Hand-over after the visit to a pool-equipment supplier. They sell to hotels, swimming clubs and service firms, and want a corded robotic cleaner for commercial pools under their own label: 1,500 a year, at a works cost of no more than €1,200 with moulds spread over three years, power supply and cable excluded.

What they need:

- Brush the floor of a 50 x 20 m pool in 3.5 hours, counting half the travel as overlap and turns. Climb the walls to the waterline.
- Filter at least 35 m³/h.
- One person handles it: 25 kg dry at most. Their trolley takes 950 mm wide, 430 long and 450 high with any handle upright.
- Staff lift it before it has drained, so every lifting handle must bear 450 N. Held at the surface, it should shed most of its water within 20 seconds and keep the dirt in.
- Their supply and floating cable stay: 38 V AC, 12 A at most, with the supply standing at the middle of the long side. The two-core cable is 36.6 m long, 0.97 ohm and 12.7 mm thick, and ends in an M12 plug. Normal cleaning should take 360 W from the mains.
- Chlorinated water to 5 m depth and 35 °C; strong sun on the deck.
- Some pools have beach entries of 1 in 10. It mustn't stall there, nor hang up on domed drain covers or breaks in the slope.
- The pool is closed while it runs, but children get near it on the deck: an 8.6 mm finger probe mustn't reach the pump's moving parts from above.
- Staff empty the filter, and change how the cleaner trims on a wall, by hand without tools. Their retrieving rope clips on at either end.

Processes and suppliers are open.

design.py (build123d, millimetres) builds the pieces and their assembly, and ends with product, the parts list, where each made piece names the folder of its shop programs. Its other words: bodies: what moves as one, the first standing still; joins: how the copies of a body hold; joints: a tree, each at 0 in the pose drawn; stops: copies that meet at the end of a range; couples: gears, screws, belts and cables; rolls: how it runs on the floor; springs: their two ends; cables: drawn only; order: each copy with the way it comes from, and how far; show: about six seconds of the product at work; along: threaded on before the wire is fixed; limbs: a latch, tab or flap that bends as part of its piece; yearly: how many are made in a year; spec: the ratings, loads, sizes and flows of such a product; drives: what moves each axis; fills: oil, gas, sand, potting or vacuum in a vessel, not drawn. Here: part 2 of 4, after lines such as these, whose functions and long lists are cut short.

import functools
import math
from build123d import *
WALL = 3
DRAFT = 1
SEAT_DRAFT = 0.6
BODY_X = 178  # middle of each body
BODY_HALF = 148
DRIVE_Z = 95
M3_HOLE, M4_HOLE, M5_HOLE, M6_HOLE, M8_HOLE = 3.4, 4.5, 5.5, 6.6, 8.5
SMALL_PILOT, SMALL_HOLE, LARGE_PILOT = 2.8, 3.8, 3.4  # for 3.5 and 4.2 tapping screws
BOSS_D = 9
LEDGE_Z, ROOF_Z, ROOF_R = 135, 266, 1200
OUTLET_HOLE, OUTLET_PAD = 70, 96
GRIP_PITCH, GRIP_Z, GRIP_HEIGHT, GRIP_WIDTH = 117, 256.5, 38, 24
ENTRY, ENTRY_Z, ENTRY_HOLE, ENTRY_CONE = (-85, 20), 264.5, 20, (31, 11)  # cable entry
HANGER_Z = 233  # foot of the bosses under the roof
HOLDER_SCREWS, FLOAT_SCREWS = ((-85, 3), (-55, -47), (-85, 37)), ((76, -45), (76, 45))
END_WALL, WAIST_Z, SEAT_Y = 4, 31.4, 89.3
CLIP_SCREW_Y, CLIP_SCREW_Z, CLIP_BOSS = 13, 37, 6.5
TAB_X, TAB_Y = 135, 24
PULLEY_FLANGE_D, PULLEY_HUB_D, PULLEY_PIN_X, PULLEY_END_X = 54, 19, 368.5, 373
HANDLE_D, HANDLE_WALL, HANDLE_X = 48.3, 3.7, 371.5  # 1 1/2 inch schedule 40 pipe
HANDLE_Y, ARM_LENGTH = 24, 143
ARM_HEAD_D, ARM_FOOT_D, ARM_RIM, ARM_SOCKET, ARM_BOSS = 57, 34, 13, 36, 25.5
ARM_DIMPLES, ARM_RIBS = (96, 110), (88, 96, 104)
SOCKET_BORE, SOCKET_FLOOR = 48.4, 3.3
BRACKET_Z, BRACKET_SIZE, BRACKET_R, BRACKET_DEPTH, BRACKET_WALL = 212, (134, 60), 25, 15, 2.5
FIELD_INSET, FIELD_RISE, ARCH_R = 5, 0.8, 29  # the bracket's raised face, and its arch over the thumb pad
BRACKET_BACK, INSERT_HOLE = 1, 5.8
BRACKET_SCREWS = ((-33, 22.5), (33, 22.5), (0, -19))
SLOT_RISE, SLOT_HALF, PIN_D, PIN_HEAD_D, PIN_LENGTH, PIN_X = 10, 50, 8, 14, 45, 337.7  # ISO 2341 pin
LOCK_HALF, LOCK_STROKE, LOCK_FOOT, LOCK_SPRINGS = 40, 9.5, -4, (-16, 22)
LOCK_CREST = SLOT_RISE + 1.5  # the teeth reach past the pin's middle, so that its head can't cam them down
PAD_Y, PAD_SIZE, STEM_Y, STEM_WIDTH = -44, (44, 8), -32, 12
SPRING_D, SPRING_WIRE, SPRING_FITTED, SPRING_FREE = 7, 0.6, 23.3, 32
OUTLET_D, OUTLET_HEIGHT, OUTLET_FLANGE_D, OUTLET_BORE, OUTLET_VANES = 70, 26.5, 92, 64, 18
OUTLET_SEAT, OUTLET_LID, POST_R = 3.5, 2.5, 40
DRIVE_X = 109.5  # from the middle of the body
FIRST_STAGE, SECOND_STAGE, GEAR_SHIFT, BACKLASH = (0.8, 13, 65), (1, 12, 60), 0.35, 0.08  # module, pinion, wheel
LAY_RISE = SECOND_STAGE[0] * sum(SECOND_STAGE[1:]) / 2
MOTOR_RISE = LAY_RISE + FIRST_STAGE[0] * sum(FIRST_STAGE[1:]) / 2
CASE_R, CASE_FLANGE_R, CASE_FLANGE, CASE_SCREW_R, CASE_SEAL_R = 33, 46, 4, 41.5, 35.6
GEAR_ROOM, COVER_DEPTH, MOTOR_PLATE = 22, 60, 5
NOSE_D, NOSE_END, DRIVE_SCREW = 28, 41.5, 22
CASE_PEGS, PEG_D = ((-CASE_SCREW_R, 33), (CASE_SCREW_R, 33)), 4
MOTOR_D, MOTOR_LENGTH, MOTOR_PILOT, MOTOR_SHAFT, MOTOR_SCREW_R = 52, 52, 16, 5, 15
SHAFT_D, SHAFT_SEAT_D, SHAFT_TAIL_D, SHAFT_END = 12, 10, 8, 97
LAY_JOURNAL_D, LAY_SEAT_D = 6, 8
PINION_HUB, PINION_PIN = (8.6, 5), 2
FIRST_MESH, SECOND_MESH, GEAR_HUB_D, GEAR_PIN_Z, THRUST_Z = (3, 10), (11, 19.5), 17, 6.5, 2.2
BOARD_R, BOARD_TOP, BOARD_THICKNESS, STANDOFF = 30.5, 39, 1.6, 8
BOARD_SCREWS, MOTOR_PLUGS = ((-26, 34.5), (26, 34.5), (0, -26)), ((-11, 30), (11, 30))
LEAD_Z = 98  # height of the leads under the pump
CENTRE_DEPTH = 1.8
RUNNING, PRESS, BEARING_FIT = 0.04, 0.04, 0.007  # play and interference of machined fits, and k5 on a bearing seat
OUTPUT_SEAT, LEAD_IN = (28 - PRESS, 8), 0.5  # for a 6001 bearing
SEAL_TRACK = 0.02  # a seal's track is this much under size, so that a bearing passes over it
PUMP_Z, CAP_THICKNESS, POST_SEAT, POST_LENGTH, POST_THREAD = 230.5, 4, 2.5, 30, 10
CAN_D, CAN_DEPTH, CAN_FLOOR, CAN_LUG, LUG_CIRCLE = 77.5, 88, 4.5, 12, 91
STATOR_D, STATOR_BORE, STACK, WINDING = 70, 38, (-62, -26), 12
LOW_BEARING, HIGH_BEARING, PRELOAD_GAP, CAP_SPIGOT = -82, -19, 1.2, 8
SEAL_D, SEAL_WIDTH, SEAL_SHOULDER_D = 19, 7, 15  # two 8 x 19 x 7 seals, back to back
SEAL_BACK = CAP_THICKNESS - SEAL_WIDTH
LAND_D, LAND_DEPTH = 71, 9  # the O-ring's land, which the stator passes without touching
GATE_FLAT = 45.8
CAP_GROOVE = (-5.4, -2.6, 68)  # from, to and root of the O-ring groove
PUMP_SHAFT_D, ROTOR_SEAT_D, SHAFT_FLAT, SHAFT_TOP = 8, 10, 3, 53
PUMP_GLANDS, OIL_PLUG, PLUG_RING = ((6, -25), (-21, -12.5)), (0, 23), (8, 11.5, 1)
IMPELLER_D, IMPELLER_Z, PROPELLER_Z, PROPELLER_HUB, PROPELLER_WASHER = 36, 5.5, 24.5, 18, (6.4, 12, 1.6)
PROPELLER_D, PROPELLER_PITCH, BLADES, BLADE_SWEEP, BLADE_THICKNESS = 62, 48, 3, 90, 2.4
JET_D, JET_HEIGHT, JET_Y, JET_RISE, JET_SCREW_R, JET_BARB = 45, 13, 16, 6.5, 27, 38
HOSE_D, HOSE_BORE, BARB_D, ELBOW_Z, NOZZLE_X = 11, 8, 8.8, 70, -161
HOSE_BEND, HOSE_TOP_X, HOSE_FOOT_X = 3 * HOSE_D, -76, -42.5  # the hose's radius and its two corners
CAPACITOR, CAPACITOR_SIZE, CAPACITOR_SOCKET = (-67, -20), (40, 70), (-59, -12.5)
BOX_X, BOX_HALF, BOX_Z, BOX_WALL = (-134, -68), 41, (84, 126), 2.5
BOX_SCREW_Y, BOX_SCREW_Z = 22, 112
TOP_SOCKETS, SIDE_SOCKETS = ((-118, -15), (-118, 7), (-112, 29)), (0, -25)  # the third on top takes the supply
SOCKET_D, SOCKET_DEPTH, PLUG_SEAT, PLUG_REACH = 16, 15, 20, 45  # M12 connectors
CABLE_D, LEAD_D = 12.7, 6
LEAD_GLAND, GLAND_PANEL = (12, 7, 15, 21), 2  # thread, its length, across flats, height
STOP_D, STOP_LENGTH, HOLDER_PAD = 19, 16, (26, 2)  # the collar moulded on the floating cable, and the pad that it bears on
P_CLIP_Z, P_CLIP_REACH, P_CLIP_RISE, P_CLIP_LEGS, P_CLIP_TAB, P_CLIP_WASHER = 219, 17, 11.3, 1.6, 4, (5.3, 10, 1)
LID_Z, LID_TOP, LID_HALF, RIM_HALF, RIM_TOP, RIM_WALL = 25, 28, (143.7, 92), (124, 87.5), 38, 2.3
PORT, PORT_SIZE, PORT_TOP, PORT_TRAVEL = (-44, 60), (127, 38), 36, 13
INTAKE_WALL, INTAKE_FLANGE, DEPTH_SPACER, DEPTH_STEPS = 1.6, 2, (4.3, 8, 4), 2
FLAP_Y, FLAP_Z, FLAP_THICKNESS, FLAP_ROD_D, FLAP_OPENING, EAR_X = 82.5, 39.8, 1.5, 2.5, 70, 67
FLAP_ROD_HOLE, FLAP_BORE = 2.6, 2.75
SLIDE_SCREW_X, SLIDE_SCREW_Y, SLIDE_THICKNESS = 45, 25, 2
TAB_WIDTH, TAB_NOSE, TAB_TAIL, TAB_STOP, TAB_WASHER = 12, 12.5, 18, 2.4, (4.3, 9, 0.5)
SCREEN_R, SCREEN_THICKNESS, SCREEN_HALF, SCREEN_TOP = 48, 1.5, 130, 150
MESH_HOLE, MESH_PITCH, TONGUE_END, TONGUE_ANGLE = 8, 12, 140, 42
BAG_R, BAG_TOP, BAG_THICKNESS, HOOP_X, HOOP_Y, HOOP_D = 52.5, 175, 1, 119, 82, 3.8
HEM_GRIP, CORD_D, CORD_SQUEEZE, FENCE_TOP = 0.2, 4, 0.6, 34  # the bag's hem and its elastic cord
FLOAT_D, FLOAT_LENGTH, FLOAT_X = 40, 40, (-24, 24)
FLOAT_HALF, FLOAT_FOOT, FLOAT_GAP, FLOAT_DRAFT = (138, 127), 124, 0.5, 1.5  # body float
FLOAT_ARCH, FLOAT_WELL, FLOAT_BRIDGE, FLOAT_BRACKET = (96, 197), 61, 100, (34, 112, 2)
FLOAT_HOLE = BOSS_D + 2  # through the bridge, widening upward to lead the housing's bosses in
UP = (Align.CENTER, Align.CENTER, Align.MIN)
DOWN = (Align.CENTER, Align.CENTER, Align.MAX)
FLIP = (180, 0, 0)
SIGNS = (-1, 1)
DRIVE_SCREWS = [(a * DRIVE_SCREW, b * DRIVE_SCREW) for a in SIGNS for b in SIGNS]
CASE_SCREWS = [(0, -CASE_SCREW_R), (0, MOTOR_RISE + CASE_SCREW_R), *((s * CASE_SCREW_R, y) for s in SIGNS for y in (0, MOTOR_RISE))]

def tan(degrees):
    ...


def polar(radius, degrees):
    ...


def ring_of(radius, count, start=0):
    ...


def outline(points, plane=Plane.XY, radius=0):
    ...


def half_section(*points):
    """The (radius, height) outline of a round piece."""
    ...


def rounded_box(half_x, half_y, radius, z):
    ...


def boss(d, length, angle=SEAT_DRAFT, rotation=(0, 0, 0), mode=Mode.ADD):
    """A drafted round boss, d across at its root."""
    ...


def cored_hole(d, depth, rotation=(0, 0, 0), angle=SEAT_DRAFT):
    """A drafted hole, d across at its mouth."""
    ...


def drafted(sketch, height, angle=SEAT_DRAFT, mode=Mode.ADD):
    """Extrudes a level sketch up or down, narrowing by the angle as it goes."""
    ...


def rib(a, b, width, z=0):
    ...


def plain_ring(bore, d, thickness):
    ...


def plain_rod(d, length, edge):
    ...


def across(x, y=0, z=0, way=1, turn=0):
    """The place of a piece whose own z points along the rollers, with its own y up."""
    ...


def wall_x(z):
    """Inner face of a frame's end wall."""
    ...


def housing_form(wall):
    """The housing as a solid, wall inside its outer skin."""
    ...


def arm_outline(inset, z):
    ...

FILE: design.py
def arm_moulding():
    """Its outer face is z = 0 and its pin is at the origin."""
    socket = ARM_LENGTH - ARM_HEAD_D / 2 + 2
    with BuildPart() as gusset:  # deepest at the socket and at the pin
        with BuildSketch(Plane.YZ):
            with BuildLine():
                crest = ThreePointArc((9, -ARM_BOSS), (0.36 * ARM_LENGTH, -ARM_RIM - 5), (socket, 2 - ARM_SOCKET))
                Polyline(crest @ 1, (socket, -WALL), (6, -WALL), (6, -ARM_BOSS), crest @ 0)
            make_face()
        extrude(amount=WALL, both=True)
        drafted(rib((0, 0), (0, ARM_LENGTH), WALL), -ARM_SOCKET, mode=Mode.INTERSECT)
    with BuildPart() as arm:
        drafted(arm_outline(0, -ARM_RIM), ARM_RIM, DRAFT)
        fillet(arm.faces().sort_by(Axis.Z)[-1].edges(), 3.5)
        drafted(arm_outline(WALL + 0.3, -ARM_RIM), ARM_RIM - 3.3, DRAFT, mode=Mode.SUBTRACT)
        with Locations((0, ARM_LENGTH, -ARM_RIM)):
            boss(ARM_HEAD_D - 0.6, ARM_SOCKET - ARM_RIM, rotation=FLIP)
            boss(ARM_HEAD_D - 0.6, ARM_RIM - WALL, -SEAT_DRAFT / 2 - 0.3)
        with Locations(Pos(0, 0, -WALL) * Rot(0, 0, 90)):
            boss(PIN_D + 8.5, ARM_BOSS - WALL, rotation=FLIP)
        add(gusset.part)
        for y in ARM_RIBS:
            half = (ARM_FOOT_D + (ARM_HEAD_D - ARM_FOOT_D) * y / ARM_LENGTH) / 2 - 2
            drafted(rib((-half, y), (half, y), 1.8, -WALL), WALL + 1 - ARM_RIM)
        with Locations(*[(0, y) for y in ARM_DIMPLES]):
            cored_hole(3.5, 1.2, FLIP, 5)
        with Locations((0, ARM_LENGTH, -ARM_SOCKET)):
            cored_hole(SOCKET_BORE - 0.3, ARM_SOCKET - SOCKET_FLOOR)
        with Locations((0, 0, -ARM_BOSS)):
            cored_hole(PIN_D + 0.9, ARM_BOSS)
    return arm.part


def make_handle_arm():
    with BuildPart() as arm:
        add(arm_moulding())
        with Locations((0, ARM_LENGTH, -ARM_SOCKET)):  # bored for solvent cement
            Cylinder(SOCKET_BORE / 2, ARM_SOCKET - SOCKET_FLOOR, align=UP, mode=Mode.SUBTRACT)
    return arm.part


def make_handle_tube():
    with BuildPart() as tube:
        Cylinder(HANDLE_D / 2, 2 * (HANDLE_X - SOCKET_FLOOR))
        Cylinder(HANDLE_D / 2 - HANDLE_WALL, 2 * HANDLE_X, mode=Mode.SUBTRACT)
    return tube.part


@functools.cache
def bracket_form(wall):
    with BuildPart() as form:
        drafted(rounded_box(BRACKET_SIZE[0] / 2 - wall, BRACKET_SIZE[1] / 2 - wall, BRACKET_R - wall, 0), BRACKET_DEPTH - wall, DRAFT)
        fillet(form.faces().sort_by(Axis.Z)[-1].edges(), 3.5 - wall)
    return form.part


def bracket_moulding():
    """Its open back, against the housing, is z = 0."""
    floor, room = -BRACKET_SIZE[1] / 2, BRACKET_DEPTH - BRACKET_WALL
    with BuildPart() as bracket:
        add(bracket_form(0))
        add(bracket_form(BRACKET_WALL), mode=Mode.SUBTRACT)
        with BuildSketch(Plane.XY.offset(BRACKET_DEPTH), mode=Mode.PRIVATE) as field:
            RectangleRounded(BRACKET_SIZE[0] - 2 * FIELD_INSET, BRACKET_SIZE[1] - 2 * FIELD_INSET, BRACKET_R - FIELD_INSET)
            with Locations((STEM_Y, floor)):
                Circle(ARCH_R, mode=Mode.SUBTRACT)
        drafted(field.sketch, FIELD_RISE, 20)
        with Locations(*BRACKET_SCREWS):
            boss(10.4, room + 0.5, -SEAT_DRAFT)
            cored_hole(INSERT_HOLE - 0.4, BRACKET_DEPTH + FIELD_RISE)
        for s in SIGNS:  # guides of the lock slide
            drafted(rib((s * (LOCK_HALF + 1.3), LOCK_FOOT - LOCK_STROKE), (s * (LOCK_HALF + 1.3), 2), 2, room), 0.5 - room)
        for x in LOCK_SPRINGS:  # spring pockets
            for s in SIGNS:
                drafted(rib((x + s * (SPRING_D / 2 + 1.2), floor + 1.5), (x + s * (SPRING_D / 2 + 1.2), floor + 11), 1.8, room), 0.5 - room)
        with BuildSketch(Plane.XY.offset(room)):
            with Locations((0, SLOT_RISE)):
                SlotOverall(2 * SLOT_HALF + PIN_D + 0.4, PIN_D + 0.6)
        extrude(amount=BRACKET_WALL + FIELD_RISE, mode=Mode.SUBTRACT)
        drafted(rib((STEM_Y, floor - 2), (STEM_Y, floor + 6), STEM_WIDTH + 0.8), room - 0.1, DRAFT, mode=Mode.SUBTRACT)
    return bracket.part


def make_handle_bracket():
    with BuildPart() as bracket:
        add(bracket_moulding())
        with Locations(*BRACKET_SCREWS):
            Cylinder(INSERT_HOLE / 2, BRACKET_DEPTH + FIELD_RISE, align=UP, mode=Mode.SUBTRACT)
    return bracket.part


def make_bracket_back():
    with BuildPart() as back:
        extrude(rounded_box(BRACKET_SIZE[0] / 2, BRACKET_SIZE[1] / 2, BRACKET_R, 0), amount=BRACKET_BACK)
        with Locations(*BRACKET_SCREWS):
            Cylinder(M5_HOLE / 2, BRACKET_BACK, align=UP, mode=Mode.SUBTRACT)
    return back.part


def make_lock_slide():
    """A notched bar that catches the pin's head, with a stem down to its thumb pad; it lies about z = 0."""
    half, under = (BRACKET_DEPTH - BRACKET_WALL) / 2 - 0.3, -BRACKET_SIZE[1] / 2
    notch, bed = PIN_HEAD_D / 2 + 0.3, SLOT_RISE - PIN_HEAD_D / 2 - 0.3
    with BuildPart() as slide:
        with BuildSketch(mode=Mode.PRIVATE) as shape:
            with Locations((0, (LOCK_FOOT + LOCK_CREST) / 2)):
                Rectangle(2 * LOCK_HALF, LOCK_CREST - LOCK_FOOT)
            with Locations(*[(k * HANDLE_Y, bed) for k in (-1, 0, 1)]):
                Rectangle(2 * notch, PIN_HEAD_D, align=(Align.CENTER, Align.MIN), mode=Mode.SUBTRACT)
            add(rib((STEM_Y, LOCK_FOOT), (STEM_Y, under), STEM_WIDTH))
            with Locations((PAD_Y, under - PAD_SIZE[1] / 2)):
                RectangleRounded(*PAD_SIZE, 3)
        drafted(shape.sketch, half)
        with BuildSketch(Plane.XY.offset(half), mode=Mode.PRIVATE) as coring:
            add(shape.sketch)
            offset(amount=-2.1, kind=Kind.INTERSECTION)
        drafted(coring.sketch, 1.2 - half, mode=Mode.SUBTRACT)
        mirror(about=Plane.XY)
        with Locations(*[(x, LOCK_FOOT + 0.5) for x in LOCK_SPRINGS]):
            Cone(2.6, 2, 5, align=UP, rotation=(90, 0, 0))
    return slide.part


def make_lock_spring():
    return plain_ring(SPRING_D - 2 * SPRING_WIRE, SPRING_D, SPRING_FITTED)


# Outlets: the roof is z = 0


def make_outlet_bottom():
    with BuildPart() as outlet:
        boss(OUTLET_FLANGE_D, OUTLET_SEAT, DRAFT)
        boss(OUTLET_HOLE - 0.3, 12, DRAFT, FLIP)  # the duct round the propeller
        with Locations((0, 0, OUTLET_SEAT)):
            cored_hole(OUTLET_BORE + 0.3, OUTLET_SEAT + 12, FLIP)
            with Locations(*ring_of(POST_R, 4)):
                CounterSinkHole(M4_HOLE / 2, 4.6, OUTLET_SEAT, 90)
            with Locations(*ring_of(POST_R, 4, 45)):
                Hole(SMALL_HOLE / 2, OUTLET_SEAT)
    return outlet.part


def make_outlet_top():
    with BuildPart() as outlet:
        boss(OUTLET_FLANGE_D - 4, OUTLET_LID, DRAFT)
        boss(OUTLET_D + 0.5, OUTLET_HEIGHT)
        fillet(outlet.faces().sort_by(Axis.Z)[-1].edges(), 1)
        cored_hole(OUTLET_BORE + 1.4, OUTLET_HEIGHT)
        for at in ring_of(OUTLET_BORE / 2 + 1.5, OUTLET_VANES):  # 8 between the vanes keeps a child's finger of 8.6 from the propeller
            drafted(rib((0, 0), at, 1.8, OUTLET_HEIGHT), -9)
        with Locations((0, 0, OUTLET_HEIGHT)):
            boss(18, 9, rotation=FLIP)
            with Locations((0, 0, -9)):
                cored_hole(13.5, 7)
        with Locations(*ring_of(POST_R, 4, 45)):
            Cylinder(SMALL_HOLE / 2, OUTLET_LID, align=UP, mode=Mode.SUBTRACT)
    return outlet.part


def make_grip():
    """Bridge handle with M6 holes in its feet."""
    half = GRIP_PITCH / 2
    with BuildPart() as grip:
        with BuildSketch(Plane.XZ) as side:
            with BuildLine():
                for x, shoulder, crown in ((half + 10, GRIP_HEIGHT - 7, GRIP_HEIGHT), (half - 10, GRIP_HEIGHT - 16, GRIP_HEIGHT - 12)):
                    ThreePointArc((-x, shoulder), (0, crown), (x, shoulder))
                    for s in SIGNS:
                        Line((s * x, 0), (s * x, shoulder))
                for s in SIGNS:
                    Line((s * (half - 10), 0), (s * (half + 10), 0))
            make_face()
            fillet([v for v in side.vertices() if v.Y > 1], 7)
        extrude(amount=GRIP_WIDTH / 2 - 1, both=True)
        fillet([e for e in grip.edges() if abs(e.center().Y) > 1 and e.center().Z > 1], 4)
        with Locations(*[(s * half, 0) for s in SIGNS]):
            Cylinder(3, 16, align=UP, mode=Mode.SUBTRACT)
    return grip.part


# Drive unit: z points outward from the front face of the motor plate, y is up from the output shaft


def case_outline(radius, z):
    with BuildSketch(Plane.XY.offset(z)) as sketch:
        with Locations((0, MOTOR_RISE / 2)):
            SlotCenterToCenter(MOTOR_RISE, 2 * radius, rotation=90)
    return sketch.sketch


def seal_groove(z):
    with BuildSketch(Plane.XY.offset(z)) as sketch:
        add(case_outline(CASE_SEAL_R + 1.4, 0))
        add(case_outline(CASE_SEAL_R - 1.4, 0), mode=Mode.SUBTRACT)
    return sketch.sketch


def drive_pad(y):
    """Height of a mounting boss, which follows the draft of the frame's wall."""
    return wall_x(DRIVE_Z + y) - DRIVE_X


def make_gear_case():
    front = GEAR_ROOM + WALL
    with BuildPart() as case:
        drafted(case_outline(CASE_FLANGE_R, 0), CASE_FLANGE, DRAFT)
        drafted(case_outline(CASE_R + WALL, 0), front, DRAFT)
        drafted(case_outline(CASE_R, 0), GEAR_ROOM, DRAFT, Mode.SUBTRACT)
        extrude(seal_groove(0), amount=1.5, mode=Mode.SUBTRACT)
        with Locations(*CASE_SCREWS):
            boss(8, 12)
            cored_hole(SMALL_PILOT + 0.1, 12)
        with Locations(*CASE_PEGS):
            boss(PEG_D - 0.05, MOTOR_PLATE - 1, rotation=FLIP)
        for x, y in DRIVE_SCREWS:
            with Locations((x, y, drive_pad(y))):
                boss(BOSS_D - 0.4, drive_pad(y) - GEAR_ROOM - 1, -SEAT_DRAFT, FLIP)
                cored_hole(LARGE_PILOT + 0.1, 10.8, FLIP)
        with Locations((0, 0, GEAR_ROOM)):
            boss(34.4, 11.5)
            boss(NOSE_D + 0.3, NOSE_END - GEAR_ROOM)
            Cylinder(OUTPUT_SEAT[0] / 2, OUTPUT_SEAT[1], align=UP, mode=Mode.SUBTRACT)  # 6001 bearing
            Cone(OUTPUT_SEAT[0] / 2 + LEAD_IN, OUTPUT_SEAT[0] / 2, LEAD_IN, align=UP, mode=Mode.SUBTRACT)
            Cylinder(12, 9, align=UP, mode=Mode.SUBTRACT)
            cored_hole(15, NOSE_END - GEAR_ROOM)
        with Locations((0, 0, NOSE_END)):
            Cylinder(11, 7.3, align=DOWN, mode=Mode.SUBTRACT)  # 12 x 22 x 7 seal
            Cone(11, 11.3, 0.8, align=DOWN, mode=Mode.SUBTRACT)
        with Locations((0, LAY_RISE, GEAR_ROOM)):
            boss(15.5, 8)
            Cylinder(5, 5, align=UP, mode=Mode.SUBTRACT)
    return case.part


def make_drive_cover():
    """Its sealing face is z = 0."""
    with BuildPart() as cover:
        drafted(case_outline(CASE_FLANGE_R, 0), CASE_FLANGE, DRAFT)
        drafted(case_outline(CASE_R + WALL, 0), COVER_DEPTH, DRAFT)
        fillet(cover.faces().sort_by(Axis.Z)[-1].edges(), 4.5)
        drafted(case_outline(CASE_R, 0), COVER_DEPTH - WALL, DRAFT, Mode.SUBTRACT)
        fillet(cover.faces().filter_by(Plane.XY).sort_by(Axis.Z)[-2].edges(), 1.5)
        extrude(seal_groove(0), amount=1.5, mode=Mode.SUBTRACT)
        with Locations(*CASE_SCREWS):
            cored_hole(SMALL_HOLE + 0.1, CASE_FLANGE)
        with Locations((0, LEAD_Z - DRIVE_Z, COVER_DEPTH)):
            Cylinder(LEAD_GLAND[0] / 2 + 0.1, WALL, align=DOWN, mode=Mode.SUBTRACT)
            with Locations((0, 0, -WALL)):  # seat of the gland's nut
                cored_hole(24, WALL - GLAND_PANEL, angle=10)
    return cover.part


MOTOR_SCREWS = [(x, y + MOTOR_RISE) for x, y in ring_of(MOTOR_SCREW_R, 4, 45)]
PLATE_SEATS = (((0, 0), 12), ((0, LAY_RISE), 10), ((0, MOTOR_RISE), MOTOR_PILOT), *((at, PEG_D) for at in CASE_PEGS))


def make_motor_plate():
    with BuildPart() as plate:
        extrude(case_outline(CASE_FLANGE_R, 0), amount=-MOTOR_PLATE)
        for at, d in (*PLATE_SEATS, *((at, SMALL_HOLE) for at in CASE_SCREWS), *((at, M3_HOLE) for at in MOTOR_SCREWS), *((at, 3) for at in BOARD_SCREWS)):
            with Locations(at):
                Hole(d / 2, MOTOR_PLATE)
    return plate.part


def gear_outline(module, teeth, shift, z):
    """Involute teeth at 20 degrees, with the first one on +x."""
    pitch, pressure = module * teeth / 2, math.radians(20)
    base, tip, root = pitch * math.cos(pressure), pitch + module * (1 + shift), pitch + module * (shift - 1.25)
    at_pitch = (module * (math.pi / 2 + 2 * shift * math.tan(pressure)) - BACKLASH) / (2 * pitch)

    def half_tooth(r):
        angle = math.acos(min(base / r, 1))
        return math.degrees(at_pitch + math.tan(pressure) - pressure - math.tan(angle) + angle)

    start = max(base, root)
    radii = (start, (start + tip) / 2, tip)
    edges = []
    for k in range(teeth):
        middle, following = 360 * k / teeth, 360 * (k + 1) / teeth
        rise, fall = ([polar(r, middle + s * half_tooth(r)) for r in radii] for s in SIGNS)
        gap = polar(root, middle + half_tooth(start)), polar(root, following - half_tooth(start))
        edges += [Edge.make_three_point_arc(*rise), Edge.make_line(rise[-1], fall[-1]), Edge.make_three_point_arc(*fall[::-1])]
        if root < base:
            edges.append(Edge.make_three_point_arc(fall[0], polar(root, (middle + following) / 2), polar(start, following - half_tooth(start))))
        else:
            edges.append(Edge.make_line(*gap))
    return Pos(0, 0, z) * Face(Wire(edges))


PINION_FACES = (FIRST_MESH[0] - 0.5, FIRST_MESH[1] + 0.5)


def make_motor_pinion():
    with BuildPart() as pinion:
        extrude(gear_outline(FIRST_STAGE[0], FIRST_STAGE[1], GEAR_SHIFT, PINION_FACES[0]), amount=PINION_FACES[1] - PINION_FACES[0])
        with Locations((0, 0, PINION_FACES[0])):
            Cylinder(PINION_HUB[0] / 2, PINION_HUB[1], align=DOWN)
        Cylinder(MOTOR_SHAFT / 2, 4 * FIRST_MESH[1], mode=Mode.SUBTRACT)
        Cylinder(PINION_PIN / 2, 2 * PINION_HUB[0], rotation=(0, 90, 0), mode=Mode.SUBTRACT)
    return pinion.part


def make_lay_gear():
    with BuildPart() as gear:
        extrude(gear_outline(FIRST_STAGE[0], FIRST_STAGE[2], -GEAR_SHIFT, FIRST_MESH[0]), amount=FIRST_MESH[1] - FIRST_MESH[0])
        Cylinder(LAY_SEAT_D / 2, 4 * FIRST_MESH[1], mode=Mode.SUBTRACT)
    return gear.part


def stepped_shaft(steps, edge=0.4):
    """(diameter, from, to) of each step, with both ends chamfered."""
    with BuildPart() as shaft:
        for d, start, end in steps:
            with Locations((0, 0, start)):
                Cylinder(d / 2, end - start, align=UP)
        faces = shaft.faces().sort_by(Axis.Z)
        chamfer(faces[0].edges() + faces[-1].edges(), edge)
    return shaft.part


LAY_PINION = (FIRST_MESH[1], SECOND_MESH[1] + 0.3)
LAY_STEPS = ((LAY_JOURNAL_D - RUNNING, -4, THRUST_Z), (LAY_SEAT_D + PRESS, THRUST_Z, LAY_PINION[0]), (LAY_JOURNAL_D - RUNNING, LAY_PINION[0], GEAR_ROOM + 4))


def make_lay_shaft():
    with BuildPart() as shaft:
        add(stepped_shaft(LAY_STEPS))
        extrude(gear_outline(SECOND_STAGE[0], SECOND_STAGE[1], GEAR_SHIFT, LAY_PINION[0]), amount=LAY_PINION[1] - LAY_PINION[0])
    return shaft.part


def make_output_gear():
    with BuildPart() as gear:
        extrude(gear_outline(SECOND_STAGE[0], SECOND_STAGE[2], -GEAR_SHIFT, SECOND_MESH[0]), amount=SECOND_MESH[1] - SECOND_MESH[0])
        with Locations((0, 0, THRUST_Z)):
            Cylinder(GEAR_HUB_D / 2, GEAR_ROOM - THRUST_Z, align=UP)
        Cylinder(SHAFT_SEAT_D / 2, 4 * GEAR_ROOM, mode=Mode.SUBTRACT)
        with Locations((0, 0, GEAR_PIN_Z)):
            Cylinder(1.5, 2 * GEAR_HUB_D, rotation=(0, 90, 0), mode=Mode.SUBTRACT)
    return gear.part


SHAFT_STEPS = (
    (SHAFT_TAIL_D - RUNNING, -MOTOR_PLATE - 1, THRUST_Z),
    (SHAFT_SEAT_D - 0.02, THRUST_Z, GEAR_ROOM),
    (SHAFT_D + BEARING_FIT, GEAR_ROOM, GEAR_ROOM + OUTPUT_SEAT[1] + 1),
    (SHAFT_D - SEAL_TRACK, GEAR_ROOM + OUTPUT_SEAT[1] + 1, NOSE_END),
    (SHAFT_D - 0.06, NOSE_END, SHAFT_END),
)
SHAFT_PINS = ((3, GEAR_PIN_Z), (4, PULLEY_PIN_X - BODY_X - DRIVE_X))


def centre_hole(depth):
    """A 60 degree centre, below the place of an end face."""
    Cone(0, depth * tan(30), depth, align=DOWN, mode=Mode.SUBTRACT)


def make_output_shaft():
    with BuildPart() as shaft:
        add(stepped_shaft(SHAFT_STEPS, 0.8))
        with Locations((0, 0, SHAFT_END)):
            centre_hole(CENTRE_DEPTH)
        for d, z in SHAFT_PINS:
            with Locations((0, 0, z)):
                Cylinder(d / 2, 2 * SHAFT_D, rotation=(0, 90, 0), mode=Mode.SUBTRACT)
    return shaft.part


def make_drive_board():
    with BuildPart() as board:
        with BuildSketch() as shape:
            Circle(BOARD_R)
            Rectangle(2 * BOARD_R, BOARD_TOP, align=(Align.CENTER, Align.MIN))
            fillet(shape.vertices().group_by(Axis.Y)[-1], 2)
            with Locations(*BOARD_SCREWS):
                Circle(1.6, mode=Mode.SUBTRACT)
        extrude(amount=BOARD_THICKNESS)
    return board.part


def make_drive_stator():
    """Case and windings of the brushless motor; its front face is z = 0."""
    with BuildPart() as stator:
        Cylinder(MOTOR_D / 2, MOTOR_LENGTH, align=DOWN)
        chamfer(stator.edges().filter_by(GeomType.CIRCLE), 1)
        Cylinder(MOTOR_PILOT / 2 - 0.02, 2, align=UP)
        with Locations((0, 0, -9)):
            Cylinder(12.5, MOTOR_LENGTH - 18, align=DOWN, mode=Mode.SUBTRACT)
        with Locations((0, 0, 3 - MOTOR_LENGTH)):
            Cylinder(MOTOR_SHAFT / 2 + 0.02, MOTOR_LENGTH, align=UP, mode=Mode.SUBTRACT)
        with Locations(*ring_of(MOTOR_SCREW_R, 4, 45)):
            Cylinder(1.5, 6.5, align=DOWN, mode=Mode.SUBTRACT)
    return stator.part


def make_drive_rotor():
    with BuildPart() as rotor:
        add(stepped_shaft(((MOTOR_SHAFT, 3.5 - MOTOR_LENGTH, 9.1 - MOTOR_LENGTH), (24, 9.1 - MOTOR_LENGTH, -9.1), (MOTOR_SHAFT - 0.02, -9.1, MOTOR_PLATE + FIRST_MESH[1] + 1))))
        with Locations((0, 0, MOTOR_PLATE)):
            Cylinder(PINION_PIN / 2, 2 * MOTOR_SHAFT, rotation=(90, 0, 0), mode=Mode.SUBTRACT)
    return rotor.part


def make_case_seal():
    """O-ring laid in its groove, where the plate squeezes it by a quarter."""
    with BuildPart() as ring:
        with BuildSketch(Plane.XZ):
            with Locations((CASE_SEAL_R, 0.55)):
                Circle(1)
        sweep(path=case_outline(CASE_SEAL_R, 0).wire())
    return ring.part


# Pump: the top face of its can is z = 0

POSTS = ring_of(POST_R, 4)
JET_SCREWS = ring_of(JET_SCREW_R, 2, 45)
CAN_INSIDE, LOW_SEAT = CAN_FLOOR - CAN_DEPTH, LOW_BEARING - PRELOAD_GAP


def can_casting(stock):
    """The can as cast, with stock on its face and in its seats."""
    r, lean = STATOR_D / 2 - stock, tan(0.8)
    with BuildPart() as can:
        with Locations((0, 0, stock)):
            for at in ring_of(OUTLET_FLANGE_D / 2, 4):
                drafted(rib((0, 0), at, 10), -CAN_LUG - stock, 1)
            boss(LUG_CIRCLE, CAN_LUG + stock, 1, FLIP, Mode.INTERSECT)
            boss(CAN_D, CAN_DEPTH + stock, 0.7, (180, 0, 45))
            with Locations(*POSTS):
                cored_hole(2.9, CAN_LUG - 2, FLIP, 1.5)
        fillet(can.faces().sort_by(Axis.Z)[0].edges(), 3)
        floor_r, hub = r + (CAN_INSIDE - stock) * lean, LOW_BEARING + 7
        revolve(half_section((0, stock), (r, stock), (floor_r + 1.5 * lean, CAN_INSIDE + 1.5), (floor_r - 1.5, CAN_INSIDE), (14.6, CAN_INSIDE), (14.2, hub), (11 - stock, hub), (10.75 - stock, LOW_SEAT + stock), (8, LOW_SEAT + stock), (7.9, CAN_INSIDE - 0.5), (0, CAN_INSIDE - 0.5)), Axis.Z, mode=Mode.SUBTRACT)
    return can.part


CAST_STOCK, SPIGOT_FIT = 0.4, LAND_D - 0.06
CAN_BORE = ((LAND_D + 1, 0), (LAND_D, -1), (LAND_D, -LAND_DEPTH), (STATOR_D, -LAND_DEPTH - 2), (STATOR_D, STACK[0]))
BEARING_TOP, SEAL_FLOOR = HIGH_BEARING + 7, SEAL_BACK - SEAL_WIDTH


def make_pump_can():
    with BuildPart() as can:
        add(can_casting(CAST_STOCK))
        split(bisect_by=Plane.XY, keep=Keep.BOTTOM)
        revolve(half_section((0, 0), *((d / 2, z) for d, z in CAN_BORE), (0, STACK[0])), Axis.Z, mode=Mode.SUBTRACT)
        with Locations((0, 0, LOW_SEAT)):
            Cylinder(11, 8 + PRELOAD_GAP, align=UP, mode=Mode.SUBTRACT)  # 608 bearing on its wave washer
        with Locations(*POSTS):
            Cylinder(2, CAN_LUG, align=DOWN, mode=Mode.SUBTRACT)  # M4
        for at, d in (*((at, LEAD_GLAND[0]) for at in PUMP_GLANDS), (OIL_PLUG, PLUG_RING[0])):  # M12 x 1.5 and M8 x 1
            with Locations((*at, -CAN_DEPTH)):
                Cylinder(d / 2, CAN_FLOOR, align=UP, mode=Mode.SUBTRACT)
    return can.part

def cap_casting(stock):
    """The cap as cast, with stock on its underside and in its seats."""
    spigot, top, seal, shoulder = LAND_D / 2 + stock, CAP_THICKNESS, SEAL_D / 2 - stock, SEAL_SHOULDER_D / 2
    with BuildPart() as cap:
        revolve(half_section(
            (seal, top), (OUTLET_FLANGE_D / 2 - 0.08, top), (OUTLET_FLANGE_D / 2, -stock), (spigot + 0.2, -stock), (spigot, -CAP_SPIGOT), (spigot - 4.7, -CAP_SPIGOT), (spigot - 5.2, 0.5),
            (14.6, 0.5), (13.9, HIGH_BEARING), (11 - stock, HIGH_BEARING), (10.8 - stock, BEARING_TOP - stock), (shoulder + 0.1, BEARING_TOP - stock), (shoulder, SEAL_FLOOR + stock), (seal - 0.4, SEAL_FLOOR + stock),
        ), Axis.Z)
        with Locations(*[(*at, 1) for at in JET_SCREWS]):
            boss(9.5, 8, 2, FLIP)
        for inner, outer in zip(ring_of(STATOR_D / 2 + 0.4, 4), ring_of(OUTLET_FLANGE_D / 2 + 4, 4)):  # seats of the posts
            drafted(rib(inner, outer, 12, top), POST_SEAT - top, 2, Mode.SUBTRACT)
        split(bisect_by=Plane((GATE_FLAT, 0, -stock), z_dir=(1, 0, tan(DRAFT))), keep=Keep.BOTTOM)  # a flat, where the gate is trimmed
    return cap.part


def make_pump_cap():
    spigot, (low, high, root) = SPIGOT_FIT / 2, CAP_GROOVE
    with BuildPart() as cap:
        add(cap_casting(CAST_STOCK))
        revolve(half_section((spigot - 0.5, -CAP_SPIGOT), (spigot, 0.5 - CAP_SPIGOT), (spigot, low), (root / 2, low), (root / 2, high), (spigot, high), (spigot, 0), (OUTLET_FLANGE_D, 0), (OUTLET_FLANGE_D, -CAP_SPIGOT)), Axis.Z, mode=Mode.SUBTRACT)
        with Locations((0, 0, HIGH_BEARING)):
            Cylinder(11 - BEARING_FIT, 7, align=UP, mode=Mode.SUBTRACT)  # 608 bearing
            Cone(11 + LEAD_IN, 11 - BEARING_FIT, LEAD_IN, align=UP, mode=Mode.SUBTRACT)
        with Locations((0, 0, CAP_THICKNESS)):
            Cylinder(SEAL_D / 2, 2 * SEAL_WIDTH, align=DOWN, mode=Mode.SUBTRACT)
            Cone(SEAL_D / 2, SEAL_D / 2 + LEAD_IN / 2, LEAD_IN, align=DOWN, mode=Mode.SUBTRACT)
        with Locations(*[(*at, CAP_THICKNESS) for at in POSTS]):
            Hole(M4_HOLE / 2, CAP_THICKNESS)
        with Locations(*[(*at, CAP_THICKNESS) for at in JET_SCREWS]):
            Hole(1.5, 6.5)  # M3
            Hole(1.25, 8.5)
    return cap.part


NUT_SEAT = PROPELLER_Z + PROPELLER_HUB + 0.3  # the nut bears on the shaft, so that it can't crush the hubs
THREAD_START = NUT_SEAT + 2
PUMP_STEPS = (
    (PUMP_SHAFT_D + BEARING_FIT, LOW_BEARING, LOW_BEARING + 7),
    (ROTOR_SEAT_D + 0.03, LOW_BEARING + 7, HIGH_BEARING),
    (PUMP_SHAFT_D + BEARING_FIT, HIGH_BEARING, BEARING_TOP + 1),
    (PUMP_SHAFT_D - SEAL_TRACK, BEARING_TOP + 1, CAP_THICKNESS),
    (PUMP_SHAFT_D - 0.06, CAP_THICKNESS, NUT_SEAT),
    (4.4, NUT_SEAT, THREAD_START),
    (6, THREAD_START, SHAFT_TOP),
)


def make_pump_shaft():
    with BuildPart() as shaft:
        add(stepped_shaft(PUMP_STEPS, 0.6))
        chamfer(shaft.edges().filter_by_position(Axis.Z, NUT_SEAT - 0.01, NUT_SEAT + 0.01).sort_by(SortBy.LENGTH)[-1], LEAD_IN / 2)
        with Locations(Pos(0, 0, SHAFT_TOP), Pos(0, 0, LOW_BEARING) * Rot(*FLIP)):
            centre_hole(CENTRE_DEPTH)
        with Locations((SHAFT_FLAT, 0, IMPELLER_Z)):  # the flat that drives impeller and propeller
            Box(PUMP_SHAFT_D, PUMP_SHAFT_D, THREAD_START - 1 - IMPELLER_Z, align=(Align.MIN, Align.CENTER, Align.MIN), mode=Mode.SUBTRACT)
    return shaft.part


def make_pump_stator():
    """Laminations, with the end windings as rings."""
    with BuildPart() as stator:
        for end in (STACK[0] - WINDING, STACK[1] - 4):
            with BuildSketch(Plane.XZ):
                with Locations(((STATOR_D + STATOR_BORE) / 4 - 0.7, end + WINDING / 2 + 2)):
                    RectangleRounded(11.5, WINDING + 4, 3.5)
            revolve(axis=Axis.Z)
        with Locations((0, 0, STACK[0])):
            add(plain_ring(STATOR_BORE, STATOR_D + 0.1, STACK[1] - STACK[0]))
    return stator.part


def make_pump_rotor():
    with BuildPart() as rotor:
        with Locations((0, 0, STACK[0])):
            add(plain_ring(ROTOR_SEAT_D, STATOR_BORE - 0.6, STACK[1] - STACK[0]))
        with Locations((0, 0, STACK[0] - 5), (0, 0, STACK[1])):
            add(plain_ring(23, STATOR_BORE - 2, 5))
    return rotor.part


def flat_bore(z):
    with BuildSketch(Plane.XY.offset(z)) as sketch:
        Circle(PUMP_SHAFT_D / 2 + 0.03)
        with Locations((SHAFT_FLAT + 0.05, 0)):
            Rectangle(PUMP_SHAFT_D, PUMP_SHAFT_D, align=(Align.MIN, Align.CENTER), mode=Mode.SUBTRACT)
    return sketch.sketch


def make_jet_impeller():
    length = PROPELLER_Z - IMPELLER_Z
    with BuildPart() as impeller:
        boss(IMPELLER_D, 1.8)
        boss(13, length)
        for at in ring_of(IMPELLER_D / 2 - 0.5, 6):
            drafted(rib((0, 0), at, 1.6), JET_HEIGHT - 5)
        drafted(flat_bore(0), length, -SEAT_DRAFT, Mode.SUBTRACT)
    return impeller.part


def helical_sector(start, width, radius, z, height):
    """A sector that winds upward and clockwise at the propeller's pitch."""
    rim = [polar(radius, -start - width * f) for f in (1, 0.5, 0)]
    sector = Face(Wire([Edge.make_line((0, 0), rim[0]), Edge.make_three_point_arc(*rim), Edge.make_line(rim[-1], (0, 0))]))
    return Solid.extrude_linear_with_rotation(Pos(0, 0, z) * sector.cut(Face(Wire.make_circle(PUMP_SHAFT_D / 2 + 2))).face(), (0, 0, z), (0, 0, height), -360 * height / PROPELLER_PITCH)


BLADE_FOOT = 3  # underside of a blade's leading edge, above the hub's foot


def under_blade(radius):
    """The room below a blade, up to its middle."""
    behind = 360 * (BLADE_FOOT + BLADE_THICKNESS / 2) / PROPELLER_PITCH
    with BuildPart() as room:
        add(helical_sector(-behind, 170, radius, 0, PROPELLER_HUB + 2))
        extrude(outline([(0, 0), *(polar(PROPELLER_D, -turn) for turn in (-8, BLADE_SWEEP / 2, BLADE_SWEEP + 8))]), amount=PROPELLER_HUB, mode=Mode.INTERSECT)
    return room.part


def make_propeller():
    """Left-handed: it blows upward when it turns anticlockwise, the way that the jet casing's outlet wants."""
    lap, lead = 360 * BLADE_THICKNESS / PROPELLER_PITCH, 360 * BLADE_FOOT / PROPELLER_PITCH
    with BuildPart() as blade:
        add(helical_sector(-lead - lap, lap, PROPELLER_D / 2 + 1, 0, PROPELLER_HUB + 2))
        with BuildSketch() as plan:
            with BuildLine():
                tip = CenterArc((0, 0), PROPELLER_D / 2, -BLADE_SWEEP, BLADE_SWEEP)
                Polyline(tip @ 1, (0, 0), tip @ 0)
            make_face()
            fillet([v for v in plan.vertices() if abs(v.X) + abs(v.Y) > 1], 7)
        extrude(amount=PROPELLER_HUB + 2, dir=(0, 0, 1), mode=Mode.INTERSECT)
    with BuildPart() as root:  # under a blade the hub is drafted the other way
        boss(15.4, PROPELLER_HUB, -SEAT_DRAFT, (0, 0, 180))
        add(under_blade(PROPELLER_D / 4), mode=Mode.INTERSECT)
    with BuildPart() as propeller:
        boss(14.8, PROPELLER_HUB, rotation=(0, 0, 20))
        with PolarLocations(0, BLADES):
            add(root.part)
            add(blade.part)
        drafted(flat_bore(0), PROPELLER_HUB, -SEAT_DRAFT, Mode.SUBTRACT)
    return propeller.part


def barb():
    Cone(BARB_D / 2, HOSE_BORE / 2 - 0.2, 4, align=UP)


def make_jet_casing():
    """Its rim on the pump's cap is z = 0; the barb leaves toward -x."""
    r, wall = JET_D / 2, 2.3
    with BuildPart() as casing:
        with Locations((0, 0, JET_RISE)):
            boss(JET_D, JET_HEIGHT - JET_RISE, DRAFT)
            boss(JET_D, JET_RISE, DRAFT, FLIP)
            with Locations(*JET_SCREWS):
                boss(10.5, 1.5, DRAFT)
                boss(10.5, JET_RISE, DRAFT, FLIP)
        with Locations(across(-4, JET_Y, JET_RISE, -1)):
            Cylinder(HOSE_BORE / 2 + 0.2, JET_BARB - 8, align=UP)
            with Locations((0, 0, JET_BARB - 8)):
                barb()
        cored_hole(2 * (r - wall), JET_HEIGHT - wall, angle=DRAFT)
        Cylinder(11, JET_HEIGHT, align=UP, mode=Mode.SUBTRACT)
        with Locations(*JET_SCREWS):
            cored_hole(M3_HOLE + 0.2, JET_HEIGHT)
            with Locations((0, 0, JET_RISE)):
                cored_hole(6.6, 2)
        with Locations(across(-JET_BARB, JET_Y, JET_RISE)):
            cored_hole(5.4, JET_BARB - 7)
    return casing.part


def make_jet_tube():
    top, start = PUMP_Z + CAP_THICKNESS + JET_RISE, 11 - JET_BARB
    with BuildPart() as tube:
        with BuildLine(Plane.XZ):
            FilletPolyline((start, top), (HOSE_TOP_X, top), (HOSE_FOOT_X, ELBOW_Z), (END_WALL + 3 - BODY_HALF, ELBOW_Z), radius=HOSE_BEND)
        with BuildSketch(Plane.YZ.offset(start)):
            with Locations((0, top)):
                Circle(HOSE_D / 2)
                Circle(HOSE_BORE / 2, mode=Mode.SUBTRACT)
        sweep()
    return tube.part


ELBOW_REACH = -BODY_HALF - NOZZLE_X


def make_jet_elbow():
    """Barbed elbow; the corner is the origin, one leg goes through the wall along +x and the other points down."""
    with BuildPart() as elbow:
        Sphere(5.6)
        with Locations(across(0)):
            Cylinder(5.6, ELBOW_REACH, align=UP)
            Cylinder(4.98, ELBOW_REACH + END_WALL + 1, align=UP)
            Cylinder(HOSE_BORE / 2, ELBOW_REACH + END_WALL + 12, align=UP)
            with Locations((0, 0, ELBOW_REACH + END_WALL + 12)):
                barb()
            Cylinder(2.8, 40, align=UP, mode=Mode.SUBTRACT)
        Cylinder(5.6, 9, align=DOWN)
        Cylinder(HOSE_BORE / 2, 17, align=DOWN)
        with Locations(Pos(0, 0, -17) * Rot(*FLIP)):
            barb()
        Cylinder(2.8, 21, align=DOWN, mode=Mode.SUBTRACT)
        Cylinder(2.8, 8, align=UP, rotation=(0, 90, 0), mode=Mode.SUBTRACT)
    return elbow.part


def make_jet_nozzle():
    """Its mouth, which is stretched over the elbow's barb, is z = 0."""
    r = HOSE_BORE / 2
    with BuildPart() as nozzle:
        revolve(half_section((r + 0.3, 0), (6.2, 0), (6, 16), (3.4, 35), (1.5, 35), (1.55, 33), (r - 0.25, 13), (r - 0.1, 0.6)), Axis.Z)
    return nozzle.part


# Wiring and floats

CLIP_FACE = ENTRY[0] - P_CLIP_RISE
CLIP_SCREW = (CLIP_FACE, ENTRY[1] - P_CLIP_REACH, P_CLIP_Z)
STOP_Z = HANGER_Z - WALL - HOLDER_PAD[1]


def holder_moulding():
    """Its face against the bosses is z = 0, and it hangs below. The cable lies in a slot between two bosses, and its collar pulls against the pad."""
    drop, edge = HANGER_Z - P_CLIP_Z, ENTRY[0] + 15
    with BuildPart() as holder:
        drafted(outline([(-104, 42), (-104, -10), (-82, -42), (-60, -55), (-48, -51), (-48, -12), (edge, 4), (edge, 42)], radius=4), -WALL)
        with Locations((*ENTRY, -WALL)):
            boss(HOLDER_PAD[0] - 0.4, HOLDER_PAD[1], DRAFT, FLIP)
        middle, thickness = CLIP_FACE - P_CLIP_TAB / 2, P_CLIP_TAB + 2 * (drop - 7) * tan(SEAT_DRAFT)
        drafted(rib((middle, -6), (middle, 38), thickness, -1), -drop - 7)
        for at, d in (*((at, M4_HOLE) for at in HOLDER_SCREWS), (CAPACITOR, M8_HOLE)):
            with Locations(at):
                Hole(d / 2, WALL)
        with BuildSketch(mode=Mode.PRIVATE) as slot:
            SlotCenterPoint((edge, ENTRY[1]), ENTRY, CABLE_D + 0.4)
        drafted(slot.sketch, STOP_Z - HANGER_Z, -SEAT_DRAFT, Mode.SUBTRACT)
    return holder.part


def make_capacitor_holder():
    with BuildPart() as holder:
        add(holder_moulding())
        with Locations((*CLIP_SCREW[:2], P_CLIP_Z - HANGER_Z)):
            Cylinder(M5_HOLE / 2, 3 * P_CLIP_TAB, rotation=(0, 90, 0), mode=Mode.SUBTRACT)
    return holder.part


def box_form(wall):
    half = (BOX_X[1] - BOX_X[0]) / 2 - wall
    with BuildPart() as form:
        sections = [rounded_box(half - (z - BOX_Z[0]) * tan(SEAT_DRAFT) * bool(wall), BOX_HALF - wall - (z - BOX_Z[0]) * tan(DRAFT), 6 - wall, z) for z in (BOX_Z[0], BOX_Z[1] - wall)]
        loft([Pos(sum(BOX_X) / 2, 0) * section for section in sections], ruled=True)
    return form.part


BOX_PORTS = [*(across(BOX_X[1], y, LEAD_Z) for y in SIDE_SOCKETS), *(Pos(*at, BOX_Z[1]) for at in TOP_SOCKETS)]


def make_junction_box():
    """Open below, where it is filled with resin."""
    with BuildPart() as box:
        add(box_form(0))
        add(box_form(BOX_WALL), mode=Mode.SUBTRACT)
        with Locations(*[across(-wall_x(BOX_SCREW_Z), s * BOX_SCREW_Y, BOX_SCREW_Z) for s in SIGNS]):
            boss(BOSS_D - 0.4, wall_x(BOX_SCREW_Z) + BOX_X[0] + 1, -SEAT_DRAFT)
            cored_hole(LARGE_PILOT + 0.1, 11)
        with Locations(*BOX_PORTS):
            Cylinder(SOCKET_D / 2 + 0.1, BOX_WALL + 0.6, align=DOWN, mode=Mode.SUBTRACT)
    return box.part


def make_potting():
    """Resin round the spliced cores and the backs of the sockets."""
    with BuildPart() as resin:
        add(box_form(BOX_WALL))
        with Locations(*BOX_PORTS):
            Cylinder(SOCKET_D / 2 + 0.1, SOCKET_DEPTH, align=DOWN, mode=Mode.SUBTRACT)
    return resin.part


def float_room():
    """What the body float leaves free: an arch over the bag, a channel under its bridge, and wells for the pump and the drive."""
    far, high = 2 * BODY_HALF, ROOF_Z + 5 - FLOAT_FOOT
    well = FLOAT_WELL + (HANGER_Z - FLOAT_FOOT) * tan(FLOAT_DRAFT)
    with BuildPart() as room:
        drafted(rounded_box(far, FLOAT_ARCH[0], 4, FLOAT_FOOT), FLOAT_ARCH[1] - FLOAT_FOOT, FLOAT_DRAFT)
        drafted(rounded_box(far, well, 4, FLOAT_FOOT), HANGER_Z - FLOAT_FOOT, FLOAT_DRAFT)
        for x, radius in ((FLOAT_WELL - far / 2, 40), (FLOAT_BRIDGE + far / 2, 8)):
            drafted(Pos(x, 0) * rounded_box(far / 2, well, radius, FLOAT_FOOT), high, FLOAT_DRAFT)
    return room.part


def make_body_float():
    """Two cheeks and a bridge that fill the top of the housing; with the other floats they leave a weight of about 7 N under water."""
    with BuildPart() as block:
        add(housing_form(WALL + FLOAT_GAP))
        drafted(rounded_box(*FLOAT_HALF, 4, FLOAT_FOOT), ROOF_Z - FLOAT_FOOT, DRAFT, Mode.INTERSECT)
        add(float_room(), mode=Mode.SUBTRACT)
        with Locations(*[(*at, HANGER_Z) for at in FLOAT_SCREWS]):
            cored_hole(FLOAT_HOLE, ROOF_Z - HANGER_Z, angle=-FLOAT_DRAFT)
    return block.part


def make_float_bracket():
    width, length, thickness = FLOAT_BRACKET
    with BuildPart() as bracket:
        extrude(rounded_box(width / 2, length / 2, 6, 0), amount=thickness)
        with Locations(*[(0, y) for _, y in FLOAT_SCREWS]):
            Cylinder(M4_HOLE / 2, thickness, align=UP, mode=Mode.SUBTRACT)
    return bracket.part


def make_motor_float():
    with BuildPart() as block:
        Cylinder(FLOAT_D / 2, FLOAT_LENGTH)
    return block.part


# Screen, bag and lid


def trough(radius, top):
    """A U across the body: round about the drive's axis, with upright sides."""
    with BuildSketch(Plane.YZ) as sketch:
        with Locations((0, DRIVE_Z)):
            Circle(radius)
            Rectangle(2 * radius, radius, align=(Align.CENTER, Align.MIN), mode=Mode.SUBTRACT)
            Rectangle(2 * radius, top - DRIVE_Z, align=(Align.CENTER, Align.MIN))
    return sketch.sketch


SCREEN_MIDDLE = SCREEN_R + SCREEN_THICKNESS / 2
SCREEN_ARC = SCREEN_MIDDLE * math.pi / 2
MESH_COLUMNS = [k * MESH_PITCH for k in range(-10, 11)]
MESH_ROWS = [(k + 0.5) * MESH_PITCH for k in range(-6, 6)] + [s * (SCREEN_ARC + 8 + k * MESH_PITCH) for s in SIGNS for k in range(4)]  # round the U from its keel
TONGUE_HALF = SCREEN_MIDDLE * math.radians(TONGUE_ANGLE)


def round_screen(x, along):
    """A place on the screen, so far round it from its keel; its z points outward."""
    angle = max(-90, min(90, math.degrees(along / SCREEN_MIDDLE)))
    return Pos(x, 0, DRIVE_Z + max(abs(along) - SCREEN_ARC, 0)) * Rot(180 + angle, 0, 0) * Pos(0, 0, SCREEN_MIDDLE)


def make_filter_screen():
    with BuildPart() as screen:
        extrude(trough(SCREEN_R + SCREEN_THICKNESS, SCREEN_TOP), amount=SCREEN_HALF, both=True)
        wedge = [(0, DRIVE_Z), *((y, DRIVE_Z + z) for y, z in (polar(2 * SCREEN_R, -90 + s * TONGUE_ANGLE) for s in SIGNS))]
        with BuildPart():  # the tongues that lie in the clips
            extrude(trough(SCREEN_R + SCREEN_THICKNESS, SCREEN_TOP), amount=TONGUE_END, both=True)
            extrude(outline(wedge, Plane.YZ), amount=TONGUE_END, both=True, mode=Mode.INTERSECT)
        extrude(trough(SCREEN_R, SCREEN_TOP), amount=TONGUE_END, both=True, mode=Mode.SUBTRACT)
        with Locations(*[round_screen(x, along) for x in MESH_COLUMNS for along in MESH_ROWS]):
            Cylinder(MESH_HOLE / 2, 4, mode=Mode.SUBTRACT)
    return screen.part


def keel_band(inner, outer, half_angle, z):
    with BuildSketch(Plane.XY.offset(z)) as sketch:
        with BuildLine():
            arcs = [CenterArc((0, 0), r, -90 - half_angle, 2 * half_angle) for r in (inner, outer)]
            for end in (0, 1):
                Line(arcs[0] @ end, arcs[1] @ end)
        make_face()
    return sketch.sketch


def make_screen_clip():
    """Its face against the end wall is z = 0; the drive's axis is the origin."""
    lips, spread = 12, TONGUE_ANGLE + 3.5
    with BuildPart() as clip:
        drafted(keel_band(SCREEN_R - 2.6, SCREEN_R + SCREEN_THICKNESS + 2.6, spread, 0), lips)
        drafted(keel_band(SCREEN_R - 0.3, SCREEN_R + SCREEN_THICKNESS + 0.3, TONGUE_ANGLE + 0.5, lips), WALL - lips, mode=Mode.SUBTRACT)
        with BuildSketch() as ears:
            with Locations((0, CLIP_SCREW_Z - DRIVE_Z + 2)):
                RectangleRounded(2 * CLIP_SCREW_Y + 11, 14, 3)
            with Locations(*[(s * CLIP_SCREW_Y, CLIP_SCREW_Z - DRIVE_Z) for s in SIGNS]):
                Circle(SMALL_HOLE / 2, mode=Mode.SUBTRACT)
        extrude(amount=WALL)
    return clip.part


BAG_HALF = tuple(half - HEM_GRIP for half in RIM_HALF)  # inside the bag
BAG_LOBE = (BAG_HALF[1] - BAG_R) / 2
CORD_HALF = tuple(half + BAG_THICKNESS + CORD_D / 2 - 0.1 for half in BAG_HALF)


def bag_section(grow):
    """Across the bag: two lobes, and the saddle that passes under the screen."""
    middle, lobe, saddle = BAG_R + BAG_LOBE, BAG_LOBE + grow, BAG_R - grow
    with BuildSketch(Plane.YZ) as sketch:
        with BuildLine():
            ThreePointArc((-saddle, DRIVE_Z), (0, DRIVE_Z - saddle), (saddle, DRIVE_Z))
            for s in SIGNS:
                Line((s * saddle, DRIVE_Z), (s * saddle, BAG_TOP))
                ThreePointArc((s * saddle, BAG_TOP), (s * middle, BAG_TOP + lobe), (s * (middle + lobe), BAG_TOP))
                Polyline((s * (middle + lobe), BAG_TOP), (s * (middle + lobe), LID_TOP), (0, LID_TOP))
        make_face()
    return sketch.sketch


def make_filter_bag():
    """The long panel, which lies over both frames; the seams' allowances and the hem's fold round the cord are left out"""
    with BuildPart() as bag:
        extrude(bag_section(BAG_THICKNESS), amount=BAG_HALF[0], both=True)
        extrude(bag_section(0), amount=BAG_HALF[0], both=True, mode=Mode.SUBTRACT)
    return bag.part


def make_bag_end():
    """Sewn to an end of the long panel; its inner face is x = 0."""
    with BuildPart() as end:
        extrude(bag_section(BAG_THICKNESS), amount=BAG_THICKNESS, dir=(1, 0, 0))
    return end.part


def make_bag_cord():
    """Elastic loop in the hem, stretched round the lid's rim: the frame's ledges pinch its sides, and the lid's fences its ends."""
    with BuildPart() as cord:
        with BuildSketch(Plane.XZ):
            with Locations((CORD_HALF[0], LID_TOP + CORD_D / 2)):
                Circle(CORD_D / 2)
        sweep(path=rounded_box(*CORD_HALF, CORD_D / 2 + 0.3, LID_TOP + CORD_D / 2).wire())
    return cord.part


HOOP_SADDLE = BAG_R + HOOP_D / 2
HOOP_FOOT = LID_TOP + 0.5


def make_bag_frame():
    lobe = (HOOP_Y - HOOP_SADDLE) / 2
    with BuildPart() as hoop:
        with BuildLine(Plane.YZ):
            ThreePointArc((-HOOP_SADDLE, DRIVE_Z), (0, DRIVE_Z - HOOP_SADDLE), (HOOP_SADDLE, DRIVE_Z))
            for s in SIGNS:
                Line((s * HOOP_SADDLE, DRIVE_Z), (s * HOOP_SADDLE, BAG_TOP))
                ThreePointArc((s * HOOP_SADDLE, BAG_TOP), (s * (HOOP_SADDLE + lobe), BAG_TOP + lobe), (s * HOOP_Y, BAG_TOP))
                Line((s * HOOP_Y, BAG_TOP), (s * HOOP_Y, HOOP_FOOT))
        with BuildSketch(Plane.XY.offset(HOOP_FOOT)):
            with Locations((0, HOOP_Y)):
                Circle(HOOP_D / 2)
        sweep()
    return hoop.part


TABS = [Rot(0, 0, turn) * Pos(TAB_X, s * TAB_Y, LID_Z) for turn in (0, 180) for s in SIGNS]
PORTS = [Rot(0, 0, turn) * Pos(PORT[0], 0, 0) for turn in (0, 180)]
INTAKE_HALF = tuple(size / 2 + INTAKE_WALL for size in PORT_SIZE)
SLIDE_SCREWS = [(s * SLIDE_SCREW_X, SLIDE_SCREW_Y) for s in SIGNS]


def lid_moulding():
    (half_x, half_y), rise = INTAKE_HALF, PORT_TOP - LID_TOP
    fence = CORD_HALF[0] + CORD_D / 2 - CORD_SQUEEZE + 1
    with BuildPart() as lid:
        drafted(rounded_box(*LID_HALF, 4, LID_TOP), LID_Z - LID_TOP)
        drafted(rounded_box(*RIM_HALF, 1, LID_TOP), RIM_TOP - LID_TOP)
        for s in SIGNS:
            drafted(rib((s * fence, -RIM_HALF[1]), (s * fence, RIM_HALF[1]), 2, LID_TOP), FENCE_TOP - LID_TOP)
        drafted(rounded_box(RIM_HALF[0] - RIM_WALL + 0.1, RIM_HALF[1] - RIM_WALL + 0.1, 1, RIM_TOP), LID_TOP - RIM_TOP, mode=Mode.SUBTRACT)
        drafted(rib((-RIM_HALF[0] + 1, 0), (RIM_HALF[0] - 1, 0), 2, LID_TOP), 7)
        for port in PORTS:
            with Locations(port * Pos(0, PORT[1])):
                drafted(rounded_box(half_x + RIM_WALL, half_y + RIM_WALL, 3, LID_TOP), rise)
                drafted(rounded_box(half_x + 0.2, half_y + 0.2, 2.2, LID_Z), PORT_TOP - LID_Z, mode=Mode.SUBTRACT)
            with Locations(port):
                for s in SIGNS:  # ears of the flap's hinge
                    drafted(rib((s * (EAR_X + 1.5), FLAP_Y - 4.5), (s * (EAR_X + 1.5), FLAP_Y + 4.3), WALL, LID_TOP), FLAP_Z + 4 - LID_TOP)
                with Locations(*[(*at, LID_Z) for at in SLIDE_SCREWS]):
                    Cylinder(M4_HOLE / 2, WALL, align=UP, mode=Mode.SUBTRACT)
        with Locations(*[(a * HOOP_X, b * HOOP_Y, RIM_TOP) for a in SIGNS for b in SIGNS]):
            boss(7.6, RIM_TOP - LID_TOP + 0.5, -SEAT_DRAFT, FLIP)
            Cylinder((HOOP_D - PRESS) / 2, RIM_TOP - HOOP_FOOT, align=DOWN, mode=Mode.SUBTRACT)
        with Locations(*TABS):
            with Locations((0, 0, WALL)):  # the nut's pocket
                boss(11, 2.8)
                add(plain_nut(0, NUTS[4][0] + 0.06, 2.8), mode=Mode.SUBTRACT)
            Cylinder(M4_HOLE / 2, WALL, align=UP, mode=Mode.SUBTRACT)
            with Locations(*[Rot(0, 0, turn) * Pos(-TAB_TAIL / 2, s * (TAB_WIDTH + TAB_STOP) / 2) for turn, s in ((0, 1), (90, -1))]):  # stops
                Box(6, TAB_STOP, 2.5, align=DOWN)
    return lid.part


def hinge_holes():
    return [port * across(s * (EAR_X + WALL), FLAP_Y, FLAP_Z, s) for port in PORTS for s in SIGNS]


def make_bottom_lid():
    with BuildPart() as lid:
        add(lid_moulding())
        with Locations(*hinge_holes()):
            Cylinder(FLAP_ROD_HOLE / 2, WALL + 0.2, align=DOWN, mode=Mode.SUBTRACT)
    return lid.part


FLAP_LUGS = (EAR_X - 1.8, 1.8 - EAR_X)


def make_intake_flap():
    """The hinge is the x axis, and the flap reaches toward -y."""
    seat, reach = PORT_TOP - FLAP_Z, FLAP_Y - PORT[1] + INTAKE_HALF[1] + 1.7
    rim = (RIM_HALF[1] - RIM_WALL - FLAP_Y + 1.4, RIM_TOP - FLAP_Z)
    heel = polar(math.hypot(*rim), math.degrees(math.atan2(rim[1], rim[0])) + FLAP_OPENING)
    with BuildPart() as flap:
        with Locations((0, 0, seat)):
            Box(2 * EAR_X - 0.8, reach, FLAP_THICKNESS, align=(Align.CENTER, Align.MAX, Align.MIN))
        for x in FLAP_LUGS:
            with BuildSketch(Plane.YZ.offset(x)):
                Circle(3)
                add(outline([(-16, seat + 1), (0, seat + 1), (0, 0), heel, (-1, heel[1])]))
            extrude(amount=1.4, both=True)
        Cylinder(FLAP_BORE / 2, 2 * EAR_X, rotation=(0, 90, 0), mode=Mode.SUBTRACT)
    return flap.part


def make_flap_rod():
    """It lies between the feet of the two bag frames, which keep it in its ears."""
    return plain_rod(FLAP_ROD_D, 2 * HOOP_X - HOOP_D - 0.5, 0.3)


INTAKE_MOUTH = LID_Z - INTAKE_FLANGE


def make_intake_nozzle():
    """Slides in its port and carries the port slide. It stands at the highest of three depths: each spacer moved under the lid lowers it by 4."""
    half_x, half_y = INTAKE_HALF
    near, far = SLIDE_SCREW_Y - 7, PORT[1] + half_y + INTAKE_FLANGE
    with BuildPart() as nozzle:
        drafted(Pos(0, (near + far) / 2) * rounded_box(half_x + INTAKE_FLANGE, (far - near) / 2, 3, LID_Z), -INTAKE_FLANGE, DRAFT)
        with Locations((0, PORT[1])):
            drafted(rounded_box(half_x, half_y, 2.2, LID_Z), PORT_TOP - 0.3 - LID_Z)
            drafted(rounded_box(PORT_SIZE[0] / 2, PORT_SIZE[1] / 2, 0.8, INTAKE_MOUTH), PORT_TOP - INTAKE_MOUTH, mode=Mode.SUBTRACT)
        with Locations(*[(*at, LID_Z) for at in SLIDE_SCREWS]):
            Hole(M4_HOLE / 2, INTAKE_FLANGE)
    return nozzle.part


SLIDE_EDGES = (SLIDE_SCREW_Y - PORT_TRAVEL - 7, PORT[1] - PORT_SIZE[1] / 2)
